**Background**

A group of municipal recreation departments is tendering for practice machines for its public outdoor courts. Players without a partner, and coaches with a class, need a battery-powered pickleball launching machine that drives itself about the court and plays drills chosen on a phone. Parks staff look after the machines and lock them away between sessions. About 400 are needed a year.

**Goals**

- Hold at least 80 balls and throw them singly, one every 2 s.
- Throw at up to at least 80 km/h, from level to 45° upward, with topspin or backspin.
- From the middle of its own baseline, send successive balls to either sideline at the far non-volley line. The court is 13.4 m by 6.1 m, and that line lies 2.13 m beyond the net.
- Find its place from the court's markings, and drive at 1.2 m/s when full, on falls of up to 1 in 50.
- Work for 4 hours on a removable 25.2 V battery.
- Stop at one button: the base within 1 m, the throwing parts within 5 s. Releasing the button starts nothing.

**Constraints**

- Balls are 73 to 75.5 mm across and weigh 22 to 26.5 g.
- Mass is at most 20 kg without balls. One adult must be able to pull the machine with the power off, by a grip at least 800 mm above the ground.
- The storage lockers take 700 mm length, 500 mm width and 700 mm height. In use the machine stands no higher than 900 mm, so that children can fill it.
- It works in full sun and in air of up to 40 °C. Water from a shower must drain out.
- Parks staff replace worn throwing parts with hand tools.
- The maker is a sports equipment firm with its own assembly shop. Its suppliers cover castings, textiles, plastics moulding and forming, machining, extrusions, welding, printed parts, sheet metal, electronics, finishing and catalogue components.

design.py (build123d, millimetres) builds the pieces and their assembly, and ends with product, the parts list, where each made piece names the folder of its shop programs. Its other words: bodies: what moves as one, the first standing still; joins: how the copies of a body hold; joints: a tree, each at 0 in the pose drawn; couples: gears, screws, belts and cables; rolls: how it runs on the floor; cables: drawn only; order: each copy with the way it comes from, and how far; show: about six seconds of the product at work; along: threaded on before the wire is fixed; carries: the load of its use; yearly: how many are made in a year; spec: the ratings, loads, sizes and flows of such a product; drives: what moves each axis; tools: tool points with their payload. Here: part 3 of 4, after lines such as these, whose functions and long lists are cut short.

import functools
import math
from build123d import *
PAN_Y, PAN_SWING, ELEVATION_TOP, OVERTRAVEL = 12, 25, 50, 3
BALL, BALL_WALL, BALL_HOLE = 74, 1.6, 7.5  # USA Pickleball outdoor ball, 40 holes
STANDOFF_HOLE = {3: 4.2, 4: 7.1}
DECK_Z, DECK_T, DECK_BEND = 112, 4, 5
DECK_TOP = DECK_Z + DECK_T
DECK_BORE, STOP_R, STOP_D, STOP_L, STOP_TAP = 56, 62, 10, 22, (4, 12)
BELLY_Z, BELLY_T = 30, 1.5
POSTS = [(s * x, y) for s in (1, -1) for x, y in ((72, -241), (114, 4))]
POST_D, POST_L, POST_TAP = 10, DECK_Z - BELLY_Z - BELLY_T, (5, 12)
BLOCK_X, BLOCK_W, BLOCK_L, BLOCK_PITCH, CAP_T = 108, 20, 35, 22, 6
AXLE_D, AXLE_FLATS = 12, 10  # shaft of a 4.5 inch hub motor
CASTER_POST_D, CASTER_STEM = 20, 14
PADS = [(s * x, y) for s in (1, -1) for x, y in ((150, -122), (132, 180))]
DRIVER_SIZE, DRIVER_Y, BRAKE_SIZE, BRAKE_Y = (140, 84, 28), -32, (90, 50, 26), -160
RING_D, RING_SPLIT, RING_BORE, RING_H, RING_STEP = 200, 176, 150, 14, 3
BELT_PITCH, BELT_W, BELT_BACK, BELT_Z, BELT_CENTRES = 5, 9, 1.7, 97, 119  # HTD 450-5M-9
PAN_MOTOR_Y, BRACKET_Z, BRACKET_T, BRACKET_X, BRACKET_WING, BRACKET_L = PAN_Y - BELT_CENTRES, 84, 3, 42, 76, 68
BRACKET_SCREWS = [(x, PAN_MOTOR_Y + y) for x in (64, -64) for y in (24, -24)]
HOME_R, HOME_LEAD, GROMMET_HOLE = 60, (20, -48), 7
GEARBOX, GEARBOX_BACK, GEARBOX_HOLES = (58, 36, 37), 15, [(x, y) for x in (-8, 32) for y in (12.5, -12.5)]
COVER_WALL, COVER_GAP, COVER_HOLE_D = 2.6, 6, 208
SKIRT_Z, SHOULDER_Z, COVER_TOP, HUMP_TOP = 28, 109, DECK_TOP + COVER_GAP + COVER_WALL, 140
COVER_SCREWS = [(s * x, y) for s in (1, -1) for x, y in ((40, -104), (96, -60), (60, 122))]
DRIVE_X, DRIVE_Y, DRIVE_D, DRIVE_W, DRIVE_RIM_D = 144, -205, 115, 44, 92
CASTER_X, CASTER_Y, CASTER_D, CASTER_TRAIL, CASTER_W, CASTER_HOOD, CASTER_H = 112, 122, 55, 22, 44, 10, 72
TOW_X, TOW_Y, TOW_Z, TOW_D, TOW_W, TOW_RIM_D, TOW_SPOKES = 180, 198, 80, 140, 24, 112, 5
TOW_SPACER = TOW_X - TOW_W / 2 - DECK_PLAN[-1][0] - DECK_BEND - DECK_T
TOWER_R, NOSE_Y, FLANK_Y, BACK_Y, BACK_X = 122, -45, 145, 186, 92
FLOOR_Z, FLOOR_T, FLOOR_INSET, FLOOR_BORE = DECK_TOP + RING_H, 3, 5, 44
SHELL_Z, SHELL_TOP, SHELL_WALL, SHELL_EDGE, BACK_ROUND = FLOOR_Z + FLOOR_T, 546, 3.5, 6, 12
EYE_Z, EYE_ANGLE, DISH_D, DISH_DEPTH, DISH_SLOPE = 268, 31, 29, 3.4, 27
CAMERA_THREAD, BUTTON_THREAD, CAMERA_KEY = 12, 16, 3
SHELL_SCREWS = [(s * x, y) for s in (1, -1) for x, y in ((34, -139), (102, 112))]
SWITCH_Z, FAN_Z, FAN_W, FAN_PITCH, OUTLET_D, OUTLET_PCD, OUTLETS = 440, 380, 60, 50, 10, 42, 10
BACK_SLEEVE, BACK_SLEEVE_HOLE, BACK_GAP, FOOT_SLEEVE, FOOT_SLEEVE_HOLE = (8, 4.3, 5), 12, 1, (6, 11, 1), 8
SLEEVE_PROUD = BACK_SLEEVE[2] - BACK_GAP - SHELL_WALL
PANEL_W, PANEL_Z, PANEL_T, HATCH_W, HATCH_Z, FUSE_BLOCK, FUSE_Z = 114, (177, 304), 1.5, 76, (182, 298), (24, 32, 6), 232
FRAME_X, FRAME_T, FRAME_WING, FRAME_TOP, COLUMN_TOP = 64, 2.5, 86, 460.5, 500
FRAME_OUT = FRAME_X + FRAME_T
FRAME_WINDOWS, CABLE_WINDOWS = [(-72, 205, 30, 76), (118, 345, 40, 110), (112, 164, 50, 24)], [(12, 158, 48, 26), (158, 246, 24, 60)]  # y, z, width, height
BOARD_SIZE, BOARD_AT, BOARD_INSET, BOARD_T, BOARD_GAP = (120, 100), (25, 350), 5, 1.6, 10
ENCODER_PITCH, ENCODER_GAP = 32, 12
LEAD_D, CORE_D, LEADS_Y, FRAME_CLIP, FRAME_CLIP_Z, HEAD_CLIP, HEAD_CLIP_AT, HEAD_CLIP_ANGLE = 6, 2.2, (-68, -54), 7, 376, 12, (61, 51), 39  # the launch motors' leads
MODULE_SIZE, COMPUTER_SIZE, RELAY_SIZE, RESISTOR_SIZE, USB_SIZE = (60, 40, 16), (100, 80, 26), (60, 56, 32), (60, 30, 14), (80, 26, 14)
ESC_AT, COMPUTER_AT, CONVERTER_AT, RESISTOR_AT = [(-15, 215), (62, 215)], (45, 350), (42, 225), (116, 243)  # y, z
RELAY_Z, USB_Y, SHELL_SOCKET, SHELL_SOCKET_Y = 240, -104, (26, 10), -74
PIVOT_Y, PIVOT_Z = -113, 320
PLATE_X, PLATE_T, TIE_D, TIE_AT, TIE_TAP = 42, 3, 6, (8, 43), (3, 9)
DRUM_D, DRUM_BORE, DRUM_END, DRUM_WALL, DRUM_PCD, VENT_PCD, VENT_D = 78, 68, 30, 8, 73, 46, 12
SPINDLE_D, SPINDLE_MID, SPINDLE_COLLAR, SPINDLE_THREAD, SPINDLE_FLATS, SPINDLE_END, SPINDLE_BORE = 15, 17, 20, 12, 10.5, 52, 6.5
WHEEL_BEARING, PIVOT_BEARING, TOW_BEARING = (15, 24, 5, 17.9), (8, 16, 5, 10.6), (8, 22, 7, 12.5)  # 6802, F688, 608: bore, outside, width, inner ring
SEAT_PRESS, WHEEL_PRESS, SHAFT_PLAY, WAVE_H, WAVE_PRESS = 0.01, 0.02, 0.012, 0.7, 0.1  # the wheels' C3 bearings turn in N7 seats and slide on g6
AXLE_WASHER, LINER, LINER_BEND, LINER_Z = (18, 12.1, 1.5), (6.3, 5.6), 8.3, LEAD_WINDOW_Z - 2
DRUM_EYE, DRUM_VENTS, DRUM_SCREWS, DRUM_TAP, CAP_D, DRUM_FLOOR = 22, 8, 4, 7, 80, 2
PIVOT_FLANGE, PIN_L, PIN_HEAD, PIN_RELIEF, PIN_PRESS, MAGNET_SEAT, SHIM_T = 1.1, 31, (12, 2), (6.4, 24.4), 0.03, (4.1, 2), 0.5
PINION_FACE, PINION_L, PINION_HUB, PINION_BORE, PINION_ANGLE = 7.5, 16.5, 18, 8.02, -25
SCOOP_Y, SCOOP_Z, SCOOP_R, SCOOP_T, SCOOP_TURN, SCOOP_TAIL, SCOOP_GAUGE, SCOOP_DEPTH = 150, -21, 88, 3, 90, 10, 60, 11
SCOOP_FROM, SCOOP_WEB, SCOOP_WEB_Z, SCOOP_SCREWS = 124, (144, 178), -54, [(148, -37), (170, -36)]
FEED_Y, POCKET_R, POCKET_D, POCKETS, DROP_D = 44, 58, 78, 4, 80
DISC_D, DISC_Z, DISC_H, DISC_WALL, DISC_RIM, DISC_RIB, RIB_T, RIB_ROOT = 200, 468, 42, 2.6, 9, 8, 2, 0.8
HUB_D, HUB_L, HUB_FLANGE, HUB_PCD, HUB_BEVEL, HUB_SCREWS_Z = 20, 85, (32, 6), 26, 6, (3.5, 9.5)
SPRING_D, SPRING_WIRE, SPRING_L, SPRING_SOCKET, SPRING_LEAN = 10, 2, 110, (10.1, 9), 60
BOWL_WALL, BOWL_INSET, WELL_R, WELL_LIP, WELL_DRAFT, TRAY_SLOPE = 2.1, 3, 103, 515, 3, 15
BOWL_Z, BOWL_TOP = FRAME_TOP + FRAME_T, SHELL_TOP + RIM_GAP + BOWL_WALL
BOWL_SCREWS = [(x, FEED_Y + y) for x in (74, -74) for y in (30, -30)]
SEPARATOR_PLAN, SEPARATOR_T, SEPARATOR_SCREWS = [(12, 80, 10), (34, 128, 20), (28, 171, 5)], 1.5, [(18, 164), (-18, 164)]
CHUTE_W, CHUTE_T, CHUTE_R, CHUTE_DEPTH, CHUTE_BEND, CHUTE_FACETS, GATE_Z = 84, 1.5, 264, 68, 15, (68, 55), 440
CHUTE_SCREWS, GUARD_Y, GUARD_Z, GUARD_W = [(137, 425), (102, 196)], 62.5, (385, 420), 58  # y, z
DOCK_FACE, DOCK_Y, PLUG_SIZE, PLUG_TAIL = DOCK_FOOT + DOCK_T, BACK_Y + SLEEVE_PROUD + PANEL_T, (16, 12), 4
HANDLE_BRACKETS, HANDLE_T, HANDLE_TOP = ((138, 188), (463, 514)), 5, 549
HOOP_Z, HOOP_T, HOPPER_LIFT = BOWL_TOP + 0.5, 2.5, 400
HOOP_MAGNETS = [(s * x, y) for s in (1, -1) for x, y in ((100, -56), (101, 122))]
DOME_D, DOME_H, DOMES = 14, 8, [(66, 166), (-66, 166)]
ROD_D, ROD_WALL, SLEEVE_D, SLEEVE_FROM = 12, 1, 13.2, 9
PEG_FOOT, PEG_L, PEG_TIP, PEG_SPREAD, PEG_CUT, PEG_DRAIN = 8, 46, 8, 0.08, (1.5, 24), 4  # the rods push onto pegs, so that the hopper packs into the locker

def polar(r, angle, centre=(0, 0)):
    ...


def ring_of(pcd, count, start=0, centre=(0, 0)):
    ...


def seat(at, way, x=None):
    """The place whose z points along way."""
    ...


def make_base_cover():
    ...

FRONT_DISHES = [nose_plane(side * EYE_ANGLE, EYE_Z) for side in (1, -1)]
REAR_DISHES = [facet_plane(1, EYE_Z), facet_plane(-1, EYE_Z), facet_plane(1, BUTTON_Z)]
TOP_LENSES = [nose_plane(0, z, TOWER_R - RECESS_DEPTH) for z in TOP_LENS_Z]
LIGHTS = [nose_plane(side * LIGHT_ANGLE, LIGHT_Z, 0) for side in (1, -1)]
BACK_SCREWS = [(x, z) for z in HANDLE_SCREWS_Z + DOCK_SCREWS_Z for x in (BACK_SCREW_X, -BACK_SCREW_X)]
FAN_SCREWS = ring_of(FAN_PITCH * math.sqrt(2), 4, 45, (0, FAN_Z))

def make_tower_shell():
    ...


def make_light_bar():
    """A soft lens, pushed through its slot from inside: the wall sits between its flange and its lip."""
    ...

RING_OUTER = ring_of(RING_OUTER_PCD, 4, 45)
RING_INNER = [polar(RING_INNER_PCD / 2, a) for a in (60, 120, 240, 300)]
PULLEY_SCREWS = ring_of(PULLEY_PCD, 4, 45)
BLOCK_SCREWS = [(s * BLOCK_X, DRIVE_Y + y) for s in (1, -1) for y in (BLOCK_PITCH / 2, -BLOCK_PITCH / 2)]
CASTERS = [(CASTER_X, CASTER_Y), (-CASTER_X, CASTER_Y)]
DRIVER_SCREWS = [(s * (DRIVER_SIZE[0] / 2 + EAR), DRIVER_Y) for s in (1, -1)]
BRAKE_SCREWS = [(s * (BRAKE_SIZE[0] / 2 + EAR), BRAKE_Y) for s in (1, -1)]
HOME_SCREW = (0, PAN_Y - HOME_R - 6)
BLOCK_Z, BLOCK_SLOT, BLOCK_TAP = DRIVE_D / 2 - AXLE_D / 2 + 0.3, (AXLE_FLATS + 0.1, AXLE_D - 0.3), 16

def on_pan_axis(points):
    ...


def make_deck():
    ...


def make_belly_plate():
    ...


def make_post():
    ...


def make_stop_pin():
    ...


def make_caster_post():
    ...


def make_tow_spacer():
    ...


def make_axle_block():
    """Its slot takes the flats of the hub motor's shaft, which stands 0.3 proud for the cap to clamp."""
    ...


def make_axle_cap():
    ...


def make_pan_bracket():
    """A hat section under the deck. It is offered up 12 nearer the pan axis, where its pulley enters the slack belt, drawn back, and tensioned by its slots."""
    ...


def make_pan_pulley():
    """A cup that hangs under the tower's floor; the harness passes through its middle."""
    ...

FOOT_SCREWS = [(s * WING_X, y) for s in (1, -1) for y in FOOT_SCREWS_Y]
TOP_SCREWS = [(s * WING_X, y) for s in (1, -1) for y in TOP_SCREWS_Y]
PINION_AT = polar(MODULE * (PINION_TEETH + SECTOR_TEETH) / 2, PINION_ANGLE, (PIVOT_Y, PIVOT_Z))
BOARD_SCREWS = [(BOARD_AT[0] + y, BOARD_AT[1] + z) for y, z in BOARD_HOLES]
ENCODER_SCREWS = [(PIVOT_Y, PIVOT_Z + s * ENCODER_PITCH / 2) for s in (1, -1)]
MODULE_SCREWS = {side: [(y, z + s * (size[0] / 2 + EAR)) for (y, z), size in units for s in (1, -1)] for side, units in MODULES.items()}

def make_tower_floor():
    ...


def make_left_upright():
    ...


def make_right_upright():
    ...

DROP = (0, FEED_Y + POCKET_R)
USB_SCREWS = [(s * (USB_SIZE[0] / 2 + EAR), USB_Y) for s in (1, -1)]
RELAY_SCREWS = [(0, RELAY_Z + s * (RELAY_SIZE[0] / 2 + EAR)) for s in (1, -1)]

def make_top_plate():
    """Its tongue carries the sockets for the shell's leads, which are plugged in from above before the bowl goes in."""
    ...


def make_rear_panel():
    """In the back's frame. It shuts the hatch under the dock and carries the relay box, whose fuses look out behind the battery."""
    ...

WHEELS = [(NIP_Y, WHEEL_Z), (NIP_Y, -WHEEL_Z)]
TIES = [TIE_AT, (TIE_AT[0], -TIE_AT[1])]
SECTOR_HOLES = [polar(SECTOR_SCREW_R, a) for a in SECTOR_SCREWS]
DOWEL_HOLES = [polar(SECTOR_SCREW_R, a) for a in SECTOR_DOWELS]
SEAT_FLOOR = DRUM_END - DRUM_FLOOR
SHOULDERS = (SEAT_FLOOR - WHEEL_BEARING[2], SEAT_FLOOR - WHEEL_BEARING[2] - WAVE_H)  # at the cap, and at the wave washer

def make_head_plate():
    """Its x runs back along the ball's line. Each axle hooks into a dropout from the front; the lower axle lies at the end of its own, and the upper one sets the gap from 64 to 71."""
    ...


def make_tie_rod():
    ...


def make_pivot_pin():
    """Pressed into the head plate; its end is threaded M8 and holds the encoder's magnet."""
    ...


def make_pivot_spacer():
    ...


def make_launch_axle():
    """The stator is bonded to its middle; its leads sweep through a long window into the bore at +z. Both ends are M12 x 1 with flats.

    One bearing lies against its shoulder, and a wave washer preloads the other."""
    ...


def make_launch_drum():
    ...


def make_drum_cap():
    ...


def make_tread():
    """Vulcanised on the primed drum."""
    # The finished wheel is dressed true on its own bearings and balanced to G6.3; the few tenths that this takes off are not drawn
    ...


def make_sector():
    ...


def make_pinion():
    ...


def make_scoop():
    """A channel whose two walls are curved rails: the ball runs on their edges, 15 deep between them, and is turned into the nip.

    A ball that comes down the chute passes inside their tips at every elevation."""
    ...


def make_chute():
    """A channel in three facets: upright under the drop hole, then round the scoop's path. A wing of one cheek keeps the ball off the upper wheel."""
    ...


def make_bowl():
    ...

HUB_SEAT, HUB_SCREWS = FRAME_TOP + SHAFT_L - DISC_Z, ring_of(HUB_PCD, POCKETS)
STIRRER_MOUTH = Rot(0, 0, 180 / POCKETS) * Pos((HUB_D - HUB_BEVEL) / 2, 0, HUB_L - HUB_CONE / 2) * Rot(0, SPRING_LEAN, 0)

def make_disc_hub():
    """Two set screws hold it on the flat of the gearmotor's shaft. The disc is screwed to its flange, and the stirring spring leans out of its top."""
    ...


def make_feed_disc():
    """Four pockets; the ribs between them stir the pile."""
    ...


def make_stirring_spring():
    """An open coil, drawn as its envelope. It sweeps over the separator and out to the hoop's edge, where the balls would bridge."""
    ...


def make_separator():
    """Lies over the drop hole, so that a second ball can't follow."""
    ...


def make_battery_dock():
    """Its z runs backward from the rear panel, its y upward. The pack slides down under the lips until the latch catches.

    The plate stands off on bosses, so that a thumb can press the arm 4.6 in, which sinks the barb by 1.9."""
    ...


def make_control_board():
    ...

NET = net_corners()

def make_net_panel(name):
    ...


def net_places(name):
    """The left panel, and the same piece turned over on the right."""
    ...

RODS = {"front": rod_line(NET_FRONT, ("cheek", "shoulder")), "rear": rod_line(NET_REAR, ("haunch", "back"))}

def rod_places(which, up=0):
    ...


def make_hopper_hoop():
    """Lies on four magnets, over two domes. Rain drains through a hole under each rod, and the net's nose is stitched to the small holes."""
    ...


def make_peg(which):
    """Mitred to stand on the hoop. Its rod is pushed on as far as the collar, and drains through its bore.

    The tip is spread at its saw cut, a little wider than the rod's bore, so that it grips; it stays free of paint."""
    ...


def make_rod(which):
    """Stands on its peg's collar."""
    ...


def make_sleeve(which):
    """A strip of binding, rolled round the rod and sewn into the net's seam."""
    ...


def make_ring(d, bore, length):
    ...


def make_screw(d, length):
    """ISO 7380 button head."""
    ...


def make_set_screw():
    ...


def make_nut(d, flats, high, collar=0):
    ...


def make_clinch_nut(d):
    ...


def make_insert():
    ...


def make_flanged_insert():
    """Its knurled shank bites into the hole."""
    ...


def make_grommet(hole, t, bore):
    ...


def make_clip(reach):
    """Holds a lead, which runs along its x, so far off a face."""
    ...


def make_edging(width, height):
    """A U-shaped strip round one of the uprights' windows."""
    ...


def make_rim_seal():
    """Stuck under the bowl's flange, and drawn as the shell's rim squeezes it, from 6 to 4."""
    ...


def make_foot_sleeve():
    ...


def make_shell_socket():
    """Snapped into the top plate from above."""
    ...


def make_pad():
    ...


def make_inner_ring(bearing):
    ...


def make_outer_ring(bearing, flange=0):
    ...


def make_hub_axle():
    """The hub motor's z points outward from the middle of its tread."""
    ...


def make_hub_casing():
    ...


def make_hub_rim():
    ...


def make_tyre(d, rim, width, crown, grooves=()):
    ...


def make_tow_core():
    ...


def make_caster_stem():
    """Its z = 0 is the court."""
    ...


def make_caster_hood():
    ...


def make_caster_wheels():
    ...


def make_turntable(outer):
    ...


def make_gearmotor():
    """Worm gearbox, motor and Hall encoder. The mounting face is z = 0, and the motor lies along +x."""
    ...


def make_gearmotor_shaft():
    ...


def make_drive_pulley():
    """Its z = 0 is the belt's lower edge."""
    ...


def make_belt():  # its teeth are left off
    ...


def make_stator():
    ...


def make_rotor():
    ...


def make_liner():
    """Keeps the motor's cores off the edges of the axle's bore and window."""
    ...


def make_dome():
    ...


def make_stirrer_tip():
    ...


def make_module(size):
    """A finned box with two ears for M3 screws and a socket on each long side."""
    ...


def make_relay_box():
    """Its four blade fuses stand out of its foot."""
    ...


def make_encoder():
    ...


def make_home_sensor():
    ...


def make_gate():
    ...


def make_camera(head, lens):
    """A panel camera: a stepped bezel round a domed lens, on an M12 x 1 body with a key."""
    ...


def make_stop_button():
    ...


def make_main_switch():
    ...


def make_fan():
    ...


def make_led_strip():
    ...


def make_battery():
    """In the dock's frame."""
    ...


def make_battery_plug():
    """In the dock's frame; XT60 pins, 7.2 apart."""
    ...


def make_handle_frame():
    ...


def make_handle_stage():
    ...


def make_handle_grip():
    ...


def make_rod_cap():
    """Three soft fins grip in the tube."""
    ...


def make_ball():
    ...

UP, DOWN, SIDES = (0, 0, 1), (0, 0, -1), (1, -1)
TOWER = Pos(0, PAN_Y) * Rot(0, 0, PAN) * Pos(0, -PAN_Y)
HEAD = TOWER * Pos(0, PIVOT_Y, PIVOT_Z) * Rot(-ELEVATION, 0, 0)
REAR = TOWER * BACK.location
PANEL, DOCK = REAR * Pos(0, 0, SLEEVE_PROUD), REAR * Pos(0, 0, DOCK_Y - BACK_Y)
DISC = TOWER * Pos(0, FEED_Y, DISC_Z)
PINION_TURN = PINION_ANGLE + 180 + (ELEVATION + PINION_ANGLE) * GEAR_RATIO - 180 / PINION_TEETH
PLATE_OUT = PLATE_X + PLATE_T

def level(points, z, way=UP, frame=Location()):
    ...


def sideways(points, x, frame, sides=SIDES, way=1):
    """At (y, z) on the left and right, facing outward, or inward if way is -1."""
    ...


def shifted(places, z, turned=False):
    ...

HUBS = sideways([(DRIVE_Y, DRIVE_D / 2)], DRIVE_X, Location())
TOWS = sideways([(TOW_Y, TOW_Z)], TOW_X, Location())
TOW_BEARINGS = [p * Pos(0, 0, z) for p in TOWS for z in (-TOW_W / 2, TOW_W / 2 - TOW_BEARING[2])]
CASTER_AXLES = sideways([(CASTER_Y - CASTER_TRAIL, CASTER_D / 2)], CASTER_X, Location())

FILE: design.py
BLOCKS = level([(s * BLOCK_X, DRIVE_Y) for s in SIDES], BLOCK_Z, UP)
CAP_Z = DRIVE_D / 2 - AXLE_D / 2 - CAP_T
PAN_MOTOR, FEED_MOTOR = Pos(0, PAN_MOTOR_Y, BRACKET_Z), TOWER * Pos(0, FEED_Y, FRAME_TOP)
ELEVATION_MOTOR = sideways([PINION_AT], FRAME_OUT, TOWER, [1], -1)[0]
PINION = TOWER * Plane.YZ.offset(PLATE_OUT + 0.5).location * Pos(*PINION_AT) * Rot(0, 0, PINION_TURN)
PINS = sideways([(0, 0)], PLATE_X, HEAD)
PIVOT_BEARINGS = shifted(PINS, FRAME_X - PIVOT_FLANGE - PLATE_X)
PIN_NUT_Z = FRAME_X - PIVOT_FLANGE - PLATE_X + PIVOT_BEARING[2]
SPINDLES = [HEAD * seat((0, y, z), (-1, 0, 0), (0, 1, 0)) for y, z in WHEELS]

WHEEL_BEARINGS = [p * Pos(0, 0, z) for p in SPINDLES for z in (-SEAT_FLOOR, SHOULDERS[0])]
# The two lenses beside the slot look 62 degrees apart. Each camera takes its bearing from the court's lines; no range is taken from the base between them.
CAMERAS = {"Stereo camera": [p.offset(-DISH_DEPTH) for p in FRONT_DISHES], "Tracking camera": TOP_LENSES[:1],
           "Court camera": TOP_LENSES[1:] + [p.offset(-DISH_DEPTH) for p in REAR_DISHES[:2]]}
STOP_BUTTON = TOWER * REAR_DISHES[2].offset(-DISH_DEPTH).location
CAMERA_PLACES = {name: [TOWER * p.location for p in planes] for name, planes in CAMERAS.items()}
BOARD = TOWER * seat((-FRAME_X - BOARD_GAP, *BOARD_AT), (-1, 0, 0), (0, -1, 0))
UNIT_SCREWS = [p for s in SIDES for p in sideways(MODULE_SCREWS[s], FRAME_OUT, TOWER, [s])]
BOARD_POSTS, ENCODER_POSTS = [sideways(points, FRAME_X, TOWER, [-1]) for points in (BOARD_SCREWS, ENCODER_SCREWS)]
BACK_PLACES = [REAR * Pos(x, z) for x, z in BACK_SCREWS]
STOPS = [sideways(SECTOR_HOLES[-1:], PLATE_OUT, HEAD)[1], TOWER * seat((0, PAN_Y + STOP_R, FLOOR_Z), DOWN)]
HEAD_CLIPS = [HEAD * seat((-PLATE_OUT, HEAD_CLIP_AT[0], s * HEAD_CLIP_AT[1]), (-1, 0, 0), (0, *polar(1, s * HEAD_CLIP_ANGLE))) for s in SIDES]
FAN_PLACES = [REAR * Pos(at) for at in FAN_SCREWS]
STIRRER = DISC * STIRRER_MOUTH * Pos(0, 0, -SPRING_SOCKET[1])
RELAY_PLACES = [PANEL * Pos(at) for at in RELAY_SCREWS]
POCKET_ANGLES = (0, 180, 270)
POCKET_LAG = POCKET_D / 2 - math.sqrt((BALL / 2) ** 2 - (DISC_Z + DISC_H - DISC_WALL - BOWL_Z - BOWL_WALL - BALL / 2) ** 2) - 0.02  # each lies against the edge that pushes it
POCKET_BALLS = [(*polar(POCKET_LAG, a - 90, polar(POCKET_R, a, (0, FEED_Y))), BOWL_Z + BOWL_WALL + BALL / 2) for a in POCKET_ANGLES]
PILE = {
    "Yellow": [(-129.1, 113.1, 692.1), (-149.6, 67.7, 602.3), (-52.8, -67.7, 686.9), (-78.2, -74.8, 617.6), (19.1, -3.7, 701.5), (20.8, -75.8, 684.3),
               (45, -101, 589.9), (94, 16.9, 695.6), (81.1, -106.9, 654.4), (79.1, 165.3, 685), (139.7, -77.2, 720.7), (203.5, 50, 708.2),
               (215.7, 122.6, 717), (180.2, 98, 656.7), (130.4, -6.6, 595.2), (145.9, 70.8, 596), (6.6, 102.4, 718.8), (49, 47.8, 745.7),
               (-58.9, -4.7, 640.1), (-11.8, 53.7, 666.1), (151.3, 153.4, 696.7), (25.5, 134.7, 643.8), (186, -22.9, 700.5), (-69.5, 151.2, 727.1),
               (-136.1, 182.4, 717.5), (53.1, 1.1, 635.7), (118.1, -42.8, 658.7), (-45.8, 150.4, 656.8), (147.5, 20.4, 746.8), (61.9, 71.5, 657.1),
               (121, 85.8, 699.6), (112.7, 196.1, 743.4)],
    "Orange": [(-142.5, -31, 664.1), (-18, -115.7, 632.1), (112.2, 126.9, 630.9), (156, 27.9, 655.6), (0, 44, 593.6)],
    "Green": [(-198.2, 131.3, 711.9), (-130.4, -6.6, 595.2), (-106.1, 124.3, 622.5)],
    "Blue": [(-62.8, 77.7, 733), (-85.6, 60.5, 663.2), (6.6, 174.9, 703.2)],
    "Pink": [(-186.2, 72.7, 667.3), (-23.1, -90.4, 562.5)],
}


def balls(places):
    return [TOWER * Pos(at) * Rot(37 * k, 59 * k, 0) for k, at in enumerate(places)]


if __name__ == "__main__":
    assembly = Compound(children=[
        Location() * make_deck(),  # Deck-1
        Location() * make_base_cover(),  # Base cover-1
        Location() * make_belly_plate(),  # Belly plate-1
        *[p * make_ring(STANDOFF_HOLE[4], 4, DECK_T + COVER_GAP) for p in level(COVER_SCREWS, DECK_Z)],  # Cover standoff
        *[p * make_screw(4, 10) for p in level(COVER_SCREWS, COVER_TOP)],  # Cover screw
        *[p * make_pad() for p in level(PADS, DECK_TOP, DOWN)],  # Cover pad
        *[p * make_post() for p in level(POSTS, DECK_Z - POST_L)],  # Post
        *[p * make_screw(5, 12) for p in level(POSTS, DECK_TOP)],  # Post screw
        *[p * make_screw(5, 10) for p in level(POSTS, BELLY_Z, DOWN)],  # Belly screw
        Pos(0, DRIVER_Y, BELLY_Z + BELLY_T) * make_module(DRIVER_SIZE),  # Drive controller-1
        Pos(0, BRAKE_Y, BELLY_Z + BELLY_T) * make_module(BRAKE_SIZE),  # Brake unit-1
        *[p * make_clinch_nut(3) for p in level(DRIVER_SCREWS + BRAKE_SCREWS, BELLY_Z, DOWN)],  # Belly nut
        *[p * make_screw(3, 6) for p in level(DRIVER_SCREWS + BRAKE_SCREWS, BELLY_Z + BELLY_T + 2)],  # Controller screw
        *[Pos(p.position) * make_axle_block() for p in BLOCKS],  # Axle block
        *[p * make_screw(5, 16) for p in level(BLOCK_SCREWS, DECK_TOP)],  # Block screw
        *[Pos(p.position.X, DRIVE_Y, CAP_Z) * make_axle_cap() for p in BLOCKS],  # Axle cap
        *[p * make_screw(5, 16) for p in level(BLOCK_SCREWS, CAP_Z, DOWN)],  # Clamp screw
        *[p * Rot(0, 0, 90) * make_hub_axle() for p in HUBS],  # Hub motor axle
        *[p * make_hub_casing() for p in HUBS],  # Hub motor casing
        *[p * make_hub_rim() for p in HUBS],  # Hub motor rim
        *[p * make_tyre(DRIVE_D, DRIVE_RIM_D, DRIVE_W - 2, 10, (-6, 6)) for p in HUBS],  # Drive tyre
        *[p * make_caster_post() for p in level(CASTERS, CASTER_H)],  # Caster post
        *[p * make_screw(8, 16) for p in level(CASTERS, DECK_TOP)],  # Caster screw
        *[Pos(x, y) * make_caster_stem() for x, y in CASTERS],  # Caster stem
        *[Pos(x, y) * Rot(0, 0, 180) * make_caster_hood() for x, y in CASTERS],  # Caster hood
        *[p * make_caster_wheels() for p in CASTER_AXLES],  # Caster wheel
        *[p * make_tow_core() for p in TOWS],  # Transport wheel
        *[p * make_tyre(TOW_D, TOW_RIM_D, TOW_W, TOW_W / 2 - 0.5) for p in TOWS],  # Transport tyre
        *[p * make_inner_ring(TOW_BEARING) for p in TOW_BEARINGS],  # Transport inner ring
        *[p * make_outer_ring(TOW_BEARING) for p in TOW_BEARINGS],  # Transport outer ring
        *[p * make_ring(11, 8.1, TOW_W - 2 * TOW_BEARING[2]) for p in shifted(TOWS, TOW_BEARING[2] - TOW_W / 2)],  # Bearing spacer
        *[p * make_tow_spacer() for p in shifted(TOWS, -TOW_W / 2 - TOW_SPACER)],  # Wheel spacer
        *[p * make_ring(12, 8.2, 0.5) for p in shifted(TOWS, TOW_W / 2)],  # Speed washer
        *[p * make_screw(8, 45) for p in shifted(TOWS, -TOW_W / 2 - TOW_SPACER - DECK_T, True)],  # Wheel bolt
        *[p * make_nut(8, 13, 6.8, 2.4) for p in shifted(TOWS, TOW_W / 2 + 0.5)],  # Wheel nut
        Pos(0, PAN_Y, DECK_TOP) * make_turntable(True),  # Turntable outer ring-1
        TOWER * Pos(0, PAN_Y, DECK_TOP) * make_turntable(False),  # Turntable inner ring-1
        *[p * make_screw(5, 12) for p in level(on_pan_axis(RING_OUTER), DECK_Z, DOWN)],  # Ring screw
        Pos(0, PAN_MOTOR_Y) * make_pan_bracket(),  # Pan bracket-1
        *[p * make_clinch_nut(4) for p in level(BRACKET_SCREWS, DECK_TOP)],  # Bracket nut
        *[p * make_screw(4, 10) for p in level(BRACKET_SCREWS, DECK_Z - BRACKET_T, DOWN)],  # Bracket screw
        *[p * make_gearmotor() for p in (PAN_MOTOR, ELEVATION_MOTOR, FEED_MOTOR)],  # Gearmotor
        *[p * make_gearmotor_shaft() for p in (PAN_MOTOR, PINION * Pos(0, 0, FRAME_OUT - PLATE_OUT - 0.5) * Rot(180, 0, 0), FEED_MOTOR)],  # Gearmotor shaft
        *[p * Pos(x, y, t) * make_screw(4, 10) for p, t in ((PAN_MOTOR, BRACKET_T), (ELEVATION_MOTOR, FRAME_T), (FEED_MOTOR, FRAME_T)) for x, y in GEARBOX_HOLES],  # Motor screw
        Pos(0, PAN_MOTOR_Y, BELT_Z) * make_drive_pulley(),  # Drive pulley-1
        *[p * Rot(0, 90, 0) * make_set_screw() for p in (Pos(9, PAN_MOTOR_Y, BELT_Z - 5.5), PINION * Pos(PINION_HUB / 2, 0, (PINION_FACE + PINION_L) / 2), *[DISC * Pos(HUB_D / 2 - 1, 0, z) for z in HUB_SCREWS_Z])],  # Set screw
        Pos(0, PAN_Y, BELT_Z) * make_belt(),  # Belt-1
        Pos(*HOME_LEAD, DECK_Z) * make_grommet(GROMMET_HOLE, DECK_T, 4.4),  # Grommet-1
        Pos(*HOME_SCREW, DECK_TOP) * make_home_sensor(),  # Home sensor-1
        Pos(*HOME_SCREW, DECK_TOP + 2) * make_screw(3, 6),  # Sensor screw-1
        TOWER * Pos(0, PAN_Y) * make_pan_pulley(),  # Pan pulley-1
        TOWER * Pos(0, PAN_Y - HOME_R, FLOOR_Z) * make_ring(6, 0, 3),  # Home magnet-1
        *[p * make_insert() for p in level(on_pan_axis(PULLEY_SCREWS), FLOOR_Z, UP, TOWER)],  # Pulley insert
        *[p * make_screw(4, 10) for p in level(on_pan_axis(PULLEY_SCREWS), SHELL_Z, UP, TOWER)],  # Pulley screw
        TOWER * make_tower_floor(),  # Tower floor-1
        TOWER * Pos(0, PAN_Y, FLOOR_Z) * make_grommet(FLOOR_BORE, FLOOR_T, FLOOR_BORE - 6),  # Harness grommet-1
        *[p * make_screw(5, 12) for p in level(on_pan_axis(RING_INNER), SHELL_Z, UP, TOWER)],  # Floor screw
        *[p * make_clinch_nut(4) for p in level(FOOT_SCREWS + SHELL_SCREWS, FLOOR_Z, DOWN, TOWER)],  # Floor nut
        TOWER * make_left_upright(),  # Left upright-1
        TOWER * make_right_upright(),  # Right upright-1
        *[p * make_edging(*CABLE_WINDOWS[0][2:]) for p in sideways([CABLE_WINDOWS[0][:2]], FRAME_X, TOWER)],  # Foot edging
        *[p * make_edging(*CABLE_WINDOWS[1][2:]) for p in sideways([CABLE_WINDOWS[1][:2]], FRAME_X, TOWER)],  # Rear edging
        *[p * make_screw(4, 8) for p in level(FOOT_SCREWS, SHELL_Z + FRAME_T, UP, TOWER)],  # Upright screw
        *[p * make_clinch_nut(4) for p in level(TOP_SCREWS, FRAME_TOP - FRAME_T, DOWN, TOWER)],  # Top nut
        *[p * make_clinch_nut(4) for p in shifted(BACK_PLACES, -SHELL_WALL - BACK_GAP - FRAME_T, True)],  # Back nut
        *[p * make_clinch_nut(3) for p in shifted(UNIT_SCREWS, -FRAME_T, True)],  # Unit nut
        *[p * make_screw(3, 6) for p in shifted(UNIT_SCREWS, 2)],  # Unit screw
        *[p * make_module(MODULE_SIZE) for p in sideways(ESC_AT, FRAME_OUT, TOWER, [-1])],  # Launch controller
        sideways([COMPUTER_AT], FRAME_OUT, TOWER)[0] * make_module(COMPUTER_SIZE),  # Vision computer-1
        sideways([CONVERTER_AT], FRAME_OUT, TOWER)[0] * make_module(MODULE_SIZE),  # Converter-1
        sideways([RESISTOR_AT], FRAME_OUT, TOWER)[0] * make_module(RESISTOR_SIZE),  # Brake resistor-1
        BOARD * make_control_board(),  # Control board-1
        *[p * make_ring(STANDOFF_HOLE[3], 3, BOARD_GAP) for p in BOARD_POSTS],  # Board standoff
        *[p * make_screw(3, 6) for p in shifted(BOARD_POSTS, BOARD_GAP + BOARD_T) + shifted(ENCODER_POSTS, ENCODER_GAP + BOARD_T)],  # Board screw
        *[p * make_ring(STANDOFF_HOLE[3], 3, ENCODER_GAP) for p in ENCODER_POSTS],  # Encoder standoff
        sideways([(PIVOT_Y, PIVOT_Z)], FRAME_X + ENCODER_GAP, TOWER)[1] * make_encoder(),  # Elevation encoder-1
        *[p * make_outer_ring(PIVOT_BEARING, PIVOT_FLANGE) for p in PIVOT_BEARINGS],  # Pivot outer ring
        *[p * make_inner_ring(PIVOT_BEARING) for p in PIVOT_BEARINGS],  # Pivot inner ring
        *[HEAD * Plane.YZ.offset(x).location * make_head_plate() for x in (PLATE_X, -PLATE_OUT)],  # Head plate
        *[p * make_pivot_pin() for p in PINS],  # Pivot pin
        *[p * make_pivot_spacer() for p in shifted(PINS, PLATE_T)],  # Pivot spacer
        *[p * make_ring(10, 8.1, SHIM_T) for p in shifted(PINS, PIN_NUT_Z)],  # Pivot shim
        *[p * make_nut(8, 13, 4) for p in shifted(PINS, PIN_NUT_Z + SHIM_T)],  # Pivot nut
        PINS[1] * Pos(0, 0, PIN_L - 2) * make_ring(4, 0, 2),  # Encoder magnet-1
        *[p * make_tie_rod() for p in sideways(TIES, PLATE_X, HEAD, [1], -1)],  # Tie rod
        *[p * make_screw(3, 10) for p in sideways(TIES, PLATE_OUT, HEAD)],  # Tie screw
        HEAD * make_scoop(),  # Scoop-1
        *[p * make_ring(STANDOFF_HOLE[4], 4, PLATE_X - SCOOP_GAUGE / 2) for p in sideways(SCOOP_SCREWS, SCOOP_GAUGE / 2, HEAD)],  # Scoop standoff
        *[p * make_screw(4, 8) for p in sideways(SCOOP_SCREWS, PLATE_OUT, HEAD)],  # Scoop screw
        HEAD * Plane.YZ.offset(PLATE_OUT).location * make_sector(),  # Sector-1
        *[p * make_screw(4, 8) for p in sideways(SECTOR_HOLES, PLATE_X, HEAD, [1], -1)],  # Sector screw
        *[p * make_ring(4, 0, 8) for p in sideways(DOWEL_HOLES, PLATE_X, HEAD, [1])],  # Sector dowel
        *[p * make_stop_pin() for p in STOPS],  # Stop pin
        *[p * make_screw(4, 10) for p in shifted(STOPS[:1], -PLATE_T, True) + shifted(STOPS[1:], -FLOOR_T, True)],  # Stop screw
        *[p * make_clip(HEAD_CLIP) for p in HEAD_CLIPS],  # Head clip
        *[p * make_clip(FRAME_CLIP) for p in sideways([(y, FRAME_CLIP_Z) for y in LEADS_Y], FRAME_OUT, TOWER, [-1])],  # Frame clip
        PINION * make_pinion(),  # Pinion-1
        *[p * make_launch_axle() for p in SPINDLES],  # Launch axle
        *[p * make_stator() for p in SPINDLES],  # Launch stator
        *[p * make_rotor() for p in SPINDLES],  # Launch rotor
        *[p * make_launch_drum() for p in SPINDLES],  # Launch drum
        *[p * make_drum_cap() for p in SPINDLES],  # Drum cap
        *[p * make_tread() for p in SPINDLES],  # Tread
        *[p * Pos(x, y, DRUM_END) * make_screw(2.5, 8) for p in SPINDLES for x, y in ring_of(DRUM_PCD, DRUM_SCREWS)],  # Drum screw
        *[p * make_inner_ring(WHEEL_BEARING) for p in WHEEL_BEARINGS],  # Launch inner ring
        *[p * make_outer_ring(WHEEL_BEARING) for p in WHEEL_BEARINGS],  # Launch outer ring
        *[p * make_ring(WHEEL_BEARING[3], SPINDLE_D + 0.2, WAVE_H + WAVE_PRESS) for p in shifted(SPINDLES, -SHOULDERS[0] - WAVE_PRESS)],  # Wave washer
        *[p * make_nut(SPINDLE_THREAD, 18, 6) for p in sideways(WHEELS, PLATE_OUT, HEAD)],  # Axle nut
        *[p * make_ring(*AXLE_WASHER) for p in sideways(WHEELS, PLATE_X - AXLE_WASHER[2], HEAD)],  # Axle washer
        *[p * make_liner() for p in SPINDLES],  # Lead liner
        TOWER * make_chute(),  # Chute-1
        *[p * make_ring(STANDOFF_HOLE[4], 4, FRAME_X - CHUTE_W / 2) for p in sideways(CHUTE_SCREWS, CHUTE_W / 2, TOWER)],  # Chute standoff
        *[p * make_screw(4, 8) for p in sideways(CHUTE_SCREWS, FRAME_OUT, TOWER)],  # Chute screw
        *[p * make_gate() for p in sideways([(DROP[1], GATE_Z)], CHUTE_W / 2 + CHUTE_T, TOWER)],  # Ball gate
        TOWER * make_top_plate(),  # Top plate-1
        *[p * make_screw(4, 8) for p in level(TOP_SCREWS, BOWL_Z, UP, TOWER)],  # Top screw
        *[p * make_clinch_nut(4) for p in level(BOWL_SCREWS, FRAME_TOP, DOWN, TOWER)],  # Bowl nut
        TOWER * Pos(0, USB_Y, BOWL_Z) * make_module(USB_SIZE),  # Camera hub-1
        *[p * make_clinch_nut(3) for p in level(USB_SCREWS, FRAME_TOP, DOWN, TOWER)],  # Hub nut
        *[p * make_screw(3, 6) for p in level(USB_SCREWS, BOWL_Z + 2, UP, TOWER)],  # Hub screw
        TOWER * Pos(0, SHELL_SOCKET_Y, BOWL_Z) * make_shell_socket(),  # Shell socket-1
        TOWER * make_tower_shell(),  # Tower shell-1
        *[p * make_foot_sleeve() for p in level(SHELL_SCREWS, SHELL_Z, UP, TOWER)],  # Foot sleeve
        *[p * make_screw(4, 10) for p in level(SHELL_SCREWS, SHELL_Z + SHELL_WALL + FOOT_SLEEVE[2], UP, TOWER)],  # Shell screw
        *[p * make_ring(*BACK_SLEEVE) for p in shifted(BACK_PLACES, -SHELL_WALL - BACK_GAP)],  # Back sleeve
        TOWER * make_rim_seal(),  # Rim seal-1
        *[TOWER * p.location * make_light_bar() for p in LIGHTS],  # Light bar
        *[TOWER * p.location * make_led_strip() for p in LIGHTS],  # LED strip
        *[p * make_camera(28, 11) for p in CAMERA_PLACES["Stereo camera"]],  # Stereo camera
        *[p * make_camera(24, 13) for p in CAMERA_PLACES["Tracking camera"]],  # Tracking camera
        *[p * make_camera(17, 7) for p in CAMERA_PLACES["Court camera"]],  # Court camera
        *[p * make_nut(CAMERA_THREAD, 18, 6) for places in CAMERA_PLACES.values() for p in shifted(places, -SHELL_WALL, True)],  # Camera nut
        STOP_BUTTON * make_stop_button(),  # Stop button-1
        *[p * make_nut(BUTTON_THREAD, 19, 3) for p in shifted([STOP_BUTTON, REAR * Pos(0, SWITCH_Z)], -SHELL_WALL, True)],  # Button nut
        REAR * Pos(0, SWITCH_Z) * make_main_switch(),  # Main switch-1
        REAR * Pos(0, FAN_Z, -SHELL_WALL - 10) * make_fan(),  # Fan-1
        *[p * make_screw(3, 20) for p in FAN_PLACES],  # Fan screw
        *[p * make_nut(3, 5.5, 2.4, 1.6) for p in shifted(FAN_PLACES, -SHELL_WALL - 10, True)],  # Fan nut
        TOWER * make_bowl(),  # Bowl-1
        *[p * make_screw(4, 8) for p in level(BOWL_SCREWS, BOWL_Z + BOWL_WALL, UP, TOWER)],  # Bowl screw
        DISC * make_feed_disc(),  # Feed disc-1
        DISC * make_disc_hub(),  # Disc hub-1
        *[p * make_screw(3, 8) for p in level(HUB_SCREWS, DISC_H, UP, DISC)],  # Disc screw
        STIRRER * make_stirring_spring(),  # Stirring spring-1
        STIRRER * Pos(0, 0, SPRING_L) * make_stirrer_tip(),  # Stirrer tip-1
        TOWER * Pos(0, 0, BOWL_TOP) * make_separator(),  # Separator-1
        *[p * make_screw(4, 6) for p in level(SEPARATOR_SCREWS, BOWL_TOP + SEPARATOR_T, UP, TOWER)],  # Separator screw
        *[p * make_flanged_insert() for p in level(SEPARATOR_SCREWS + DOMES, BOWL_TOP - BOWL_WALL, DOWN, TOWER)],  # Rim insert
        TOWER * make_handle_frame(),  # Handle frame-1
        TOWER * make_handle_stage(),  # Handle stage-1
        TOWER * make_handle_grip(),  # Handle grip-1
        *[p * make_screw(4, 16) for p in shifted(BACK_PLACES[:4], SLEEVE_PROUD + HANDLE_T)],  # Handle screw
        PANEL * make_rear_panel(),  # Rear panel-1
        PANEL * seat((0, RELAY_Z, 0), DOWN, (0, -1, 0)) * make_relay_box(),  # Relay box-1
        *[p * make_clinch_nut(3) for p in shifted(RELAY_PLACES, PANEL_T)],  # Panel nut
        *[p * make_screw(3, 6) for p in shifted(RELAY_PLACES, -2, True)],  # Panel screw
        *[p * make_screw(4, 20) for p in shifted(BACK_PLACES[4:], DOCK_Y - BACK_Y + DOCK_FACE)],  # Dock screw
        DOCK * make_battery_dock(),  # Battery dock-1
        DOCK * make_battery_plug(),  # Battery plug-1
        DOCK * make_battery(),  # Battery-1
        *[p * make_dome() for p in level(DOMES, BOWL_TOP, UP, TOWER)],  # Dome
        *[p * make_ring(8, 0, 3) for p in level(HOOP_MAGNETS, HOOP_Z, DOWN, TOWER)],  # Hopper magnet
        TOWER * make_hopper_hoop(),  # Hopper hoop-1
        *[TOWER * p * make_peg("front") for p in rod_places("front")],  # Front peg
        *[TOWER * p * make_peg("rear") for p in rod_places("rear")],  # Rear peg
        *[TOWER * p * make_rod("front") for p in rod_places("front", PEG_FOOT)],  # Front rod
        *[TOWER * p * make_rod("rear") for p in rod_places("rear", PEG_FOOT)],  # Rear rod

        *[TOWER * p * make_sleeve("front") for p in rod_places("front", SLEEVE_FROM)],  # Front sleeve
        *[TOWER * p * make_sleeve("rear") for p in rod_places("rear", SLEEVE_FROM)],  # Rear sleeve
        *[TOWER * p * make_rod_cap() for which in RODS for p in rod_places(which, RODS[which][2])],  # Rod cap
        TOWER * net_places("front")[0] * make_net_panel("front"),  # Net front-1
        *[TOWER * p * make_net_panel("back") for p in net_places("back")],  # Net back
        *[TOWER * p * make_net_panel("cheek") for p in net_places("cheek")],  # Net cheek
        *[TOWER * p * make_net_panel("shoulder") for p in net_places("shoulder")],  # Net shoulder
        *[TOWER * p * make_net_panel("side") for p in net_places("side")],  # Net side
        *[TOWER * p * make_net_panel("haunch") for p in net_places("haunch")],  # Net haunch
        *[TOWER * p * make_net_panel("sole") for p in net_places("sole")],  # Net sole
        *[TOWER * p * make_net_panel("flap") for p in net_places("flap")],  # Net flap
        *[p * make_ball() for p in balls(POCKET_BALLS + PILE["Yellow"])],  # Yellow ball
        *[p * make_ball() for p in balls(PILE["Orange"])],  # Orange ball
        *[p * make_ball() for p in balls(PILE["Green"])],  # Green ball
        *[p * make_ball() for p in balls(PILE["Blue"])],  # Blue ball
        *[p * make_ball() for p in balls(PILE["Pink"])],  # Pink ball
    ])


# ======================================================================== Product
def copies(name, last, first=1):
    return [f"{name}-{k}" for k in range(first, last + 1)]


def made(name, material, finish, **more):
    return name, {"folder": name.lower().replace(" ", "_"), "material": material, "finish": finish, **more}


def bought(name, what, finish=None, grams=None, **more):
    return name, {"bought": what, **({"finish": finish} if finish else {}), **({"grams": grams} if grams else {}), **more}


def thread(d, pitch, start, end, male=False):
    return {"male": male, "d": d, "pitch": pitch, "from": list(start), "to": list(end)}


def spot(frame, at=(0, 0, 0)):
    return [round(v, 3) for v in (frame * Pos(at)).position]


def way(frame, towards):
    return [round(v, 6) for v in (frame * Pos(towards)).position - frame.position]


def put(names, towards=UP, travel=30, frame=TOWER, **more):
    return {"put": [names] if isinstance(names, str) else names, "from": way(frame, towards), "travel": travel, **more}


def group(name, first, *steps):
    return {"group": name, "steps": [{"put": [first] if isinstance(first, str) else first}, *steps]}


def hinge(name, on, moves, frame, axis=UP, at=(0, 0, 0), **more):
    return {"name": name, "type": "hinge", "on": on, "moves": moves, "at": spot(frame, at), "axis": way(frame, axis), **more}


def both(name, count, travel=20, frame=TOWER, inward=False):
    """The left half of the copies from the left, the others from the right."""
    s = -1 if inward else 1
    return [put(copies(name, count // 2), (s, 0, 0), travel, frame), put(copies(name, count, count // 2 + 1), (-s, 0, 0), travel, frame)]


BASE, LEFT, RIGHT, BEHIND, AHEAD = Location(), (1, 0, 0), (-1, 0, 0), (0, 1, 0), (0, -1, 0)
SHEET, BAR, STAINLESS, TUBE = "aluminium 5052-H32", "aluminium 6061-T6", "stainless steel 303", "mild steel S235"
BLACK, ANODISED, NETTING = "black plastic", "black anodised", "#0c0c0c fabric"
HUB_MOTOR = "4.5 inch gearless hub motor 24 V 100 W with Hall sensors, encoder and solid tyre"
WORM_MOTOR = "DC motor 24 V 15 W with 150:1 worm gear and Hall encoder"
LAUNCH_MOTOR = "frameless brushless outrunner motor 60 x 18, 24 V 200 W 300 rpm/V, with Hall sensors"
CASTER, TURNTABLE, SCOOTER = "twin-wheel swivel castor 55 mm with M8 stem", "aluminium turntable bearing 200 mm", "spoked scooter wheel 140 x 24"
HANDLE = "telescopic luggage handle, two stages, with push-button lock"
GATE, FLANGED, EDGINGS = "infrared through-beam sensor 5 mm, 3.3 V", "flanged ball bearing F688-2Z", ("Foot edging", "Rear edging")
CAMERA_BODY = [thread(CAMERA_THREAD, 1, (0, 0, 0), (0, 0, -11), True)]
COLOURS = {"Yellow": "#f7c21a", "Orange": "#f4500f", "Green": "#b4dc28", "Blue": "#2f96dc", "Pink": "#f0508c"}
# Screws and plain nuts in metal take medium threadlocker; the transport wheels and the fan have nylon-insert nuts.
# What is screwed through cover, bowl or dock has a dry nylon patch on its thread instead, since the liquid crazes their plastics.
SCREWS = {"Cover": "M4x10", "Post": "M5x12", "Belly": "M5x10", "Controller": "M3x6", "Block": "M5x16", "Clamp": "M5x16", "Caster": "M8x16", "Ring": "M5x12",
          "Bracket": "M4x10", "Motor": "M4x10", "Sensor": "M3x6",
          "Pulley": "M4x10", "Floor": "M5x12", "Upright": "M4x8", "Unit": "M3x6", "Board": "M3x6", "Tie": "M3x10", "Scoop": "M4x8", "Sector": "M4x8",
          "Stop": "M4x10", "Drum": "M2.5x8", "Chute": "M4x8", "Top": "M4x8",
          "Shell": "M4x10", "Bowl": "M4x8", "Disc": "M3x8", "Separator": "M4x6", "Handle": "M4x16", "Dock": "M4x20", "Fan": "M3x20", "Hub": "M3x6", "Panel": "M3x6"}
PIECES = dict([
    made("Deck", SHEET, "aluminium"), made("Belly plate", SHEET, ANODISED), made("Base cover", "ABS", BLACK), made("Post", BAR, "aluminium"),
    made("Axle block", BAR, "aluminium"), made("Axle cap", BAR, "aluminium"),
    made("Caster post", BAR, "aluminium"), made("Wheel spacer", BAR, "aluminium"), made("Pan bracket", SHEET, "aluminium"), made("Pan pulley", "PBT-GF30", BLACK),
    made("Tower floor", SHEET, ANODISED), made("Left upright", SHEET, ANODISED), made("Right upright", SHEET, ANODISED), made("Top plate", SHEET, ANODISED),
    made("Tower shell", "HDPE", BLACK), made("Light bar", "TPU", "#8cf5a8 plastic"),
    made("Control board", "FR4", "green"), made("Head plate", BAR, ANODISED), made("Tie rod", BAR, "aluminium"),
    made("Pivot pin", STAINLESS, "stainless steel"), made("Pivot spacer", BAR, "aluminium"),
    made("Scoop", SHEET, ANODISED), made("Sector", BAR, ANODISED), made("Pinion", "brass C360", "brass"), made("Launch axle", STAINLESS, "stainless steel"),
    made("Disc hub", BAR, ANODISED), made("Rear panel", SHEET, ANODISED), made("Launch drum", BAR, ANODISED), made("Drum cap", BAR, ANODISED),
    made("Tread", "rubber NR", "black rubber"), made("Chute", SHEET, ANODISED), made("Bowl", "ABS", BLACK), made("Feed disc", "PA6-GF30", BLACK),
    made("Stirring spring", "stainless steel 304", "stainless steel"),
    made("Separator", "stainless steel 304", "stainless steel"), made("Battery dock", "PC-ABS V0", BLACK), made("Stop pin", BAR, "aluminium"),
    made("Hopper hoop", "structural steel S355", "black paint"),
    *[made(f"{which} {part}", material, finish) for which in ("Front", "Rear")
      for part, material, finish in (("peg", "structural steel S355", "black paint"), ("rod", TUBE, "black paint"), ("sleeve", "fabric", NETTING))],
    *[bought(f"Net {name}", "warp-knitted polyester mesh 120 g/m2, by the metre", NETTING, material="fabric") for name in NET],
    *[bought(f"{name} screw", f"ISO7380 {size}", "stainless steel") for name, size in SCREWS.items()],
    *[bought(f"{name} nut", "CLINCH M4") for name in ("Bracket", "Floor", "Top", "Back", "Bowl")],
    *[bought(f"{name} nut", "CLINCH M3") for name in ("Belly", "Unit", "Hub", "Panel")],
    bought("Pulley insert", "INSERT M4x6"), bought("Chute standoff", "STANDOFF M4x22"), bought("Scoop standoff", "STANDOFF M4x12"),
    bought("Cover standoff", "STANDOFF M4x10"), bought("Board standoff", "STANDOFF M3x10"), bought("Encoder standoff", "STANDOFF M3x12"),
    bought("Cover pad", "FOOT 20x6"),
    bought("Wheel bolt", "ISO7380 M8x45", "stainless steel"), bought("Wheel nut", "ISO7040 M8"), bought("Pivot nut", "ISO4035 M8"),
    bought("Axle nut", "ISO4035 M12x1"), bought("Camera nut", "ISO4035 M12x1"),
    bought("Rim insert", "flanged, knurled press-in insert M4 for plastics", "brass", 1, threads=[thread(4, 0.7, (0, 0, 2), (0, 0, -BOWL_WALL))]),
    bought("Fan nut", "ISO10511 M3"), bought("Set screw", "ISO4026 M4x6"), bought("Sector dowel", "ISO2338 4x8"),
    bought("Grommet", "rubber grommet for a 7 hole in 4 sheet", "black rubber", 0.3, material="rubber"),
    bought("Harness grommet", "rubber grommet for a 44 hole in 3 sheet", "black rubber", 2, material="rubber"),
    *[bought(f"{name} clip", f"self-adhesive stand-off cable clip {reach} high", BLACK, 0.4, material="PA6")
      for name, reach in (("Head", HEAD_CLIP), ("Frame", FRAME_CLIP))],
    *[bought(name, "grommet edging strip for 2.5 sheet, by the metre", "black rubber", 2, material="rubber") for name in EDGINGS],
    bought("Rim seal", "self-adhesive EPDM sponge strip 6 x 6, by the metre", "black rubber", 5, material="foam"),
    bought("Back sleeve", "round spacer 4.3 x 8 x 5", "aluminium", 0.5, material=BAR),
    bought("Foot sleeve", "flanged compression limiter for M4, 6 x 3.5", "zinc steel", 1),
    bought("Wave washer", "wave spring washer for a 15 shaft, 1.5 high free, 25 N at 0.7", "stainless steel", 0.2, flexible=True),
    bought("Axle washer", "supporting ring 12 x 18 x 1.5", "stainless steel", 1.7),
    bought("Lead liner", "varnished glass-braid sleeving, bore 5.6, by the metre", "black fabric", 0.5, material="fabric"),
    bought("Home magnet", "MAGNET 6x3"), bought("Hopper magnet", "MAGNET 8x3"), bought("Encoder magnet", "MAGNET 4x2"),  # the encoder's is magnetised across its diameter
    bought("Button nut", "panel nut M16 x 1", "stainless steel", 3, threads=[thread(BUTTON_THREAD, 1, (0, 0, 0), (0, 0, 3))]),
    bought("Bearing spacer", "skate bearing spacer 8 x 11 x 10", "aluminium", 1),
    bought("Speed washer", "skate speed washer 8 x 12 x 0.5", "stainless steel", 0.3), bought("Pivot shim", "shim ring 8 x 10 x 0.5", "stainless steel", 0.1),
    bought("Transport inner ring", "BEARING 608"), bought("Transport outer ring", "BEARING 608"), bought("Launch inner ring", "BEARING 6802"),
    bought("Launch outer ring", "BEARING 6802"),
    bought("Pivot inner ring", FLANGED, "steel", 1.5), bought("Pivot outer ring", FLANGED, "steel", 3),
    bought("Hub motor axle", HUB_MOTOR, "steel", 70), bought("Hub motor casing", HUB_MOTOR, "black paint", 660),
    bought("Hub motor rim", HUB_MOTOR, "aluminium", 120), bought("Drive tyre", HUB_MOTOR, "black rubber", 150),
    bought("Caster stem", CASTER, "zinc steel", 25, threads=[thread(8, 1.25, (0, 0, CASTER_H), (0, 0, CASTER_H + CASTER_STEM), True)]),
    bought("Caster hood", CASTER, BLACK, 25), bought("Caster wheel", CASTER, "black rubber", 55),
    bought("Transport wheel", SCOOTER, BLACK, 70), bought("Transport tyre", SCOOTER, "#18181a plastic", 125),
    bought("Turntable outer ring", TURNTABLE, "aluminium", 230, threads=[thread(5, 0.8, (x, y, 0), (x, y, RING_H - RING_STEP)) for x, y in RING_OUTER]),
    bought("Turntable inner ring", TURNTABLE, "aluminium", 200, threads=[thread(5, 0.8, (x, y, RING_H), (x, y, RING_STEP)) for x, y in RING_INNER]),
    bought("Gearmotor", WORM_MOTOR, "black paint", 330, threads=[thread(4, 0.7, (x, y, 0), (x, y, -9)) for x, y in GEARBOX_HOLES]),
    bought("Gearmotor shaft", WORM_MOTOR, "steel", 20),
    bought("Drive pulley", "timing pulley HTD 5M, 16 teeth, bore 8", "aluminium", 20, threads=[thread(4, 0.7, (9, 0, -5.5), (4, 0, -5.5))]),
    bought("Belt", "timing belt HTD 450-5M-9", "black rubber", 15, material="rubber"),
    bought("Launch stator", LAUNCH_MOTOR, "copper", 190), bought("Launch rotor", LAUNCH_MOTOR, "steel", 100),
    bought("Dome", "domed rubber buffer 14 x 8 with M4 stud", "black rubber", 4, threads=[thread(4, 0.7, (0, 0, 0), (0, 0, -6), True)]),
    bought("Stirrer tip", "domed vinyl end cap 10", BLACK, 1, material="PVC"),
    bought("Drive controller", "dual hub motor driver 24 V 2 x 10 A, CAN", ANODISED, 280),
    bought("Launch controller", "brushless motor controller 24 V 20 A, CAN, with enable input", "blue paint", 60),
    bought("Vision computer", "vision computer 12 V 15 W with heat sink, Wi-Fi, Bluetooth and inertial sensor", "grey paint", 200),
    bought("Converter", "DC converter 24 V to 12 V 5 A", "aluminium", 60),
    bought("Relay box", "relay and fuse box 24 V: two 40 A changeover relays, 22 ohm precharge resistor, blade fuses 20, 10, 7.5 and 5 A", BLACK, 120),
    bought("Brake resistor", "aluminium-housed braking resistor 1 ohm 50 W", "aluminium", 40),
    bought("Brake unit", "dynamic brake unit 24 V 10 A for two brushless motors: changeover relays and 1 ohm resistors", BLACK, 110),
    bought("Camera hub", "USB 3 hub 5 V, six locking ports", BLACK, 35), bought("Shell socket", "keyed panel socket, 10 ways, 9 A", "white plastic", 4, material="PA6"),
    bought("Elevation encoder", "absolute magnetic encoder module AS5600, 3.3 V", "green plastic", 3),
    bought("Home sensor", "Hall switch 3.3 V", BLACK, 2), bought("Ball gate", GATE, BLACK, 2),
    bought("LED strip", "LED strip green 24 V 0.5 W", "white plastic", 1),
    bought("Stereo camera", "panel camera, USB 5 V, global shutter, 120 degree lens", "#141418 plastic", 12, threads=CAMERA_BODY),
    bought("Tracking camera", "panel camera, USB 5 V, 4K", "#6a6c70 paint", 12, threads=CAMERA_BODY),
    bought("Court camera", "panel camera, USB 5 V, wide angle", "#141418 plastic", 8, threads=CAMERA_BODY),
    bought("Stop button", "latching stop button 16 mm, normally closed, 24 V 3 A", BLACK, 14, threads=[thread(BUTTON_THREAD, 1, (0, 0, 0), (0, 0, -14), True)]),
    bought("Main switch", "latching push switch 16 mm, 24 V 5 A", BLACK, 12, threads=[thread(BUTTON_THREAD, 1, (0, 0, 0), (0, 0, -11), True)]),
    bought("Fan", "fan 60 x 10, 24 V 1.5 W", BLACK, 25, material="PBT-GF30"),
    bought("Battery", "lithium battery pack 7S3P 25.2 V 10 Ah with protection board and thermistor", BLACK, 1450),
    bought("Battery plug", "panel plug XT60, 60 A", "yellow plastic", 6, material="PA6"),
    bought("Handle frame", HANDLE, BLACK, 260), bought("Handle stage", HANDLE, ANODISED, 110), bought("Handle grip", HANDLE, BLACK, 150),
    bought("Rod cap", "domed tube plug for 12 x 1", BLACK, 1, material="LDPE"),
    *[bought(f"{name} ball", "pickleball 74 mm", f"{colour} plastic", 24, prop=True, material="HDPE") for name, colour in COLOURS.items()],
])

PILE_BALLS = [(f"{colour} ball-{k + 1 + len(POCKET_BALLS) * (colour == 'Yellow')}", at) for colour, places in PILE.items() for k, at in enumerate(places)]
NET_PANELS = ["Net front-1", *[f"Net {name}-{k}" for name in NET if name != "front" for k in (1, 2)]]
SLEEVES, ROD_TUBES, PEGS = [[f"{which} {part}-{k}" for which in ("Front", "Rear") for k in (1, 2)] for part in ("sleeve", "rod", "peg")]
CAMERA_COPIES = [c for name, places in CAMERAS.items() for c in copies(name, len(places))]
LEFT_NUTS = ["Top nut-1", "Top nut-2"], copies("Back nut", 8)[1::2], copies("Unit nut", 6)
RIGHT_NUTS = ["Top nut-3", "Top nut-4"], copies("Back nut", 8)[::2], copies("Unit nut", 10, 7)
SEAMS = [("cheek", "shoulder"), ("shoulder", "side"), ("side", "haunch"), ("sole", "side"), ("flap", "side"), ("sole", "shoulder"), ("sole", "haunch"),
         ("flap", "shoulder"), ("flap", "haunch"), ("back", "haunch")]

BODIES = {
    "base": ["Deck-1"],
    "tower": ["Turntable inner ring-1", "Pan pulley-1", "Home magnet-1", "Stop pin-2", "Stop screw-2", "Harness grommet-1", *copies("Frame clip", 2),
              *copies("Pulley insert", 4), *copies("Pulley screw", 4), "Tower floor-1", *copies("Floor screw", 4), *copies("Floor nut", 10), "Left upright-1",
              "Right upright-1",
              *copies("Upright screw", 6), *copies("Top nut", 4), *copies("Back nut", 8), *copies("Unit nut", 10), *copies("Unit screw", 10),
              *copies("Launch controller", 2), "Vision computer-1", "Converter-1", "Relay box-1", "Brake resistor-1",
              *copies("Foot edging", 2), *copies("Rear edging", 2), "Camera hub-1",
              *copies("Hub nut", 2), *copies("Hub screw", 2), "Shell socket-1", *copies("Foot sleeve", 4), *copies("Back sleeve", 8),
              "Rim seal-1", "Rear panel-1", *copies("Panel nut", 2), *copies("Panel screw", 2),
              "Control board-1", *copies("Board standoff", 4), *copies("Board screw", 6), *copies("Encoder standoff", 2), "Elevation encoder-1",
              *copies("Pivot outer ring", 2), *copies("Gearmotor", 3, 2), *copies("Motor screw", 12, 5),
              "Chute-1", *copies("Chute standoff", 4), *copies("Chute screw", 4), *copies("Ball gate", 2), "Top plate-1", *copies("Top screw", 4),
              *copies("Bowl nut", 4), "Tower shell-1", *copies("Shell screw", 4), *copies("Light bar", 2),
              *copies("LED strip", 2), *CAMERA_COPIES, *copies("Camera nut", 6), "Stop button-1", *copies("Button nut", 2), "Main switch-1", "Fan-1",
              *copies("Fan screw", 4), *copies("Fan nut", 4), "Bowl-1", *copies("Bowl screw", 4), "Separator-1",
              *copies("Separator screw", 2), *copies("Rim insert", 4), "Handle frame-1", *copies("Handle screw", 4), *copies("Dock screw", 4), "Battery dock-1",
              "Battery plug-1", "Battery-1", *copies("Dome", 2), *copies("Hopper magnet", 4)],
    "hopper": ["Hopper hoop-1", *PEGS, *ROD_TUBES, *SLEEVES, *copies("Rod cap", 4), *NET_PANELS, *[name for name, _ in PILE_BALLS]],
    "head": [*[c for name in ("Head plate", "Pivot pin", "Pivot spacer", "Pivot shim", "Pivot nut", "Pivot inner ring", "Tie rod", "Sector dowel",
                              "Launch axle", "Launch stator", "Wave washer", "Lead liner") for c in copies(name, 2)],
             *[c for name in ("Tie screw", "Scoop standoff", "Scoop screw", "Launch inner ring", "Axle nut", "Axle washer") for c in copies(name, 4)],
             "Encoder magnet-1", "Scoop-1", "Sector-1", *copies("Sector screw", 2), "Stop pin-1", "Stop screw-1", *copies("Head clip", 2)],
    **{body: [f"Launch drum-{k}", f"Drum cap-{k}", f"Tread-{k}", f"Launch rotor-{k}", *copies("Launch outer ring", 2 * k, 2 * k - 1),
              *copies("Drum screw", 4 * k, 4 * k - 3)] for k, body in ((1, "upper wheel"), (2, "lower wheel"))},
    "disc": ["Feed disc-1", "Gearmotor shaft-3", "Disc hub-1", *copies("Set screw", 4, 3), *copies("Disc screw", POCKETS), "Stirring spring-1", "Stirrer tip-1",
             *copies("Yellow ball", len(POCKET_BALLS))],
    "pinion": ["Pinion-1", "Gearmotor shaft-2", "Set screw-2"], "drive pulley": ["Drive pulley-1", "Gearmotor shaft-1", "Set screw-1"],
    "handle stage": ["Handle stage-1"], "handle grip": ["Handle grip-1"],
}
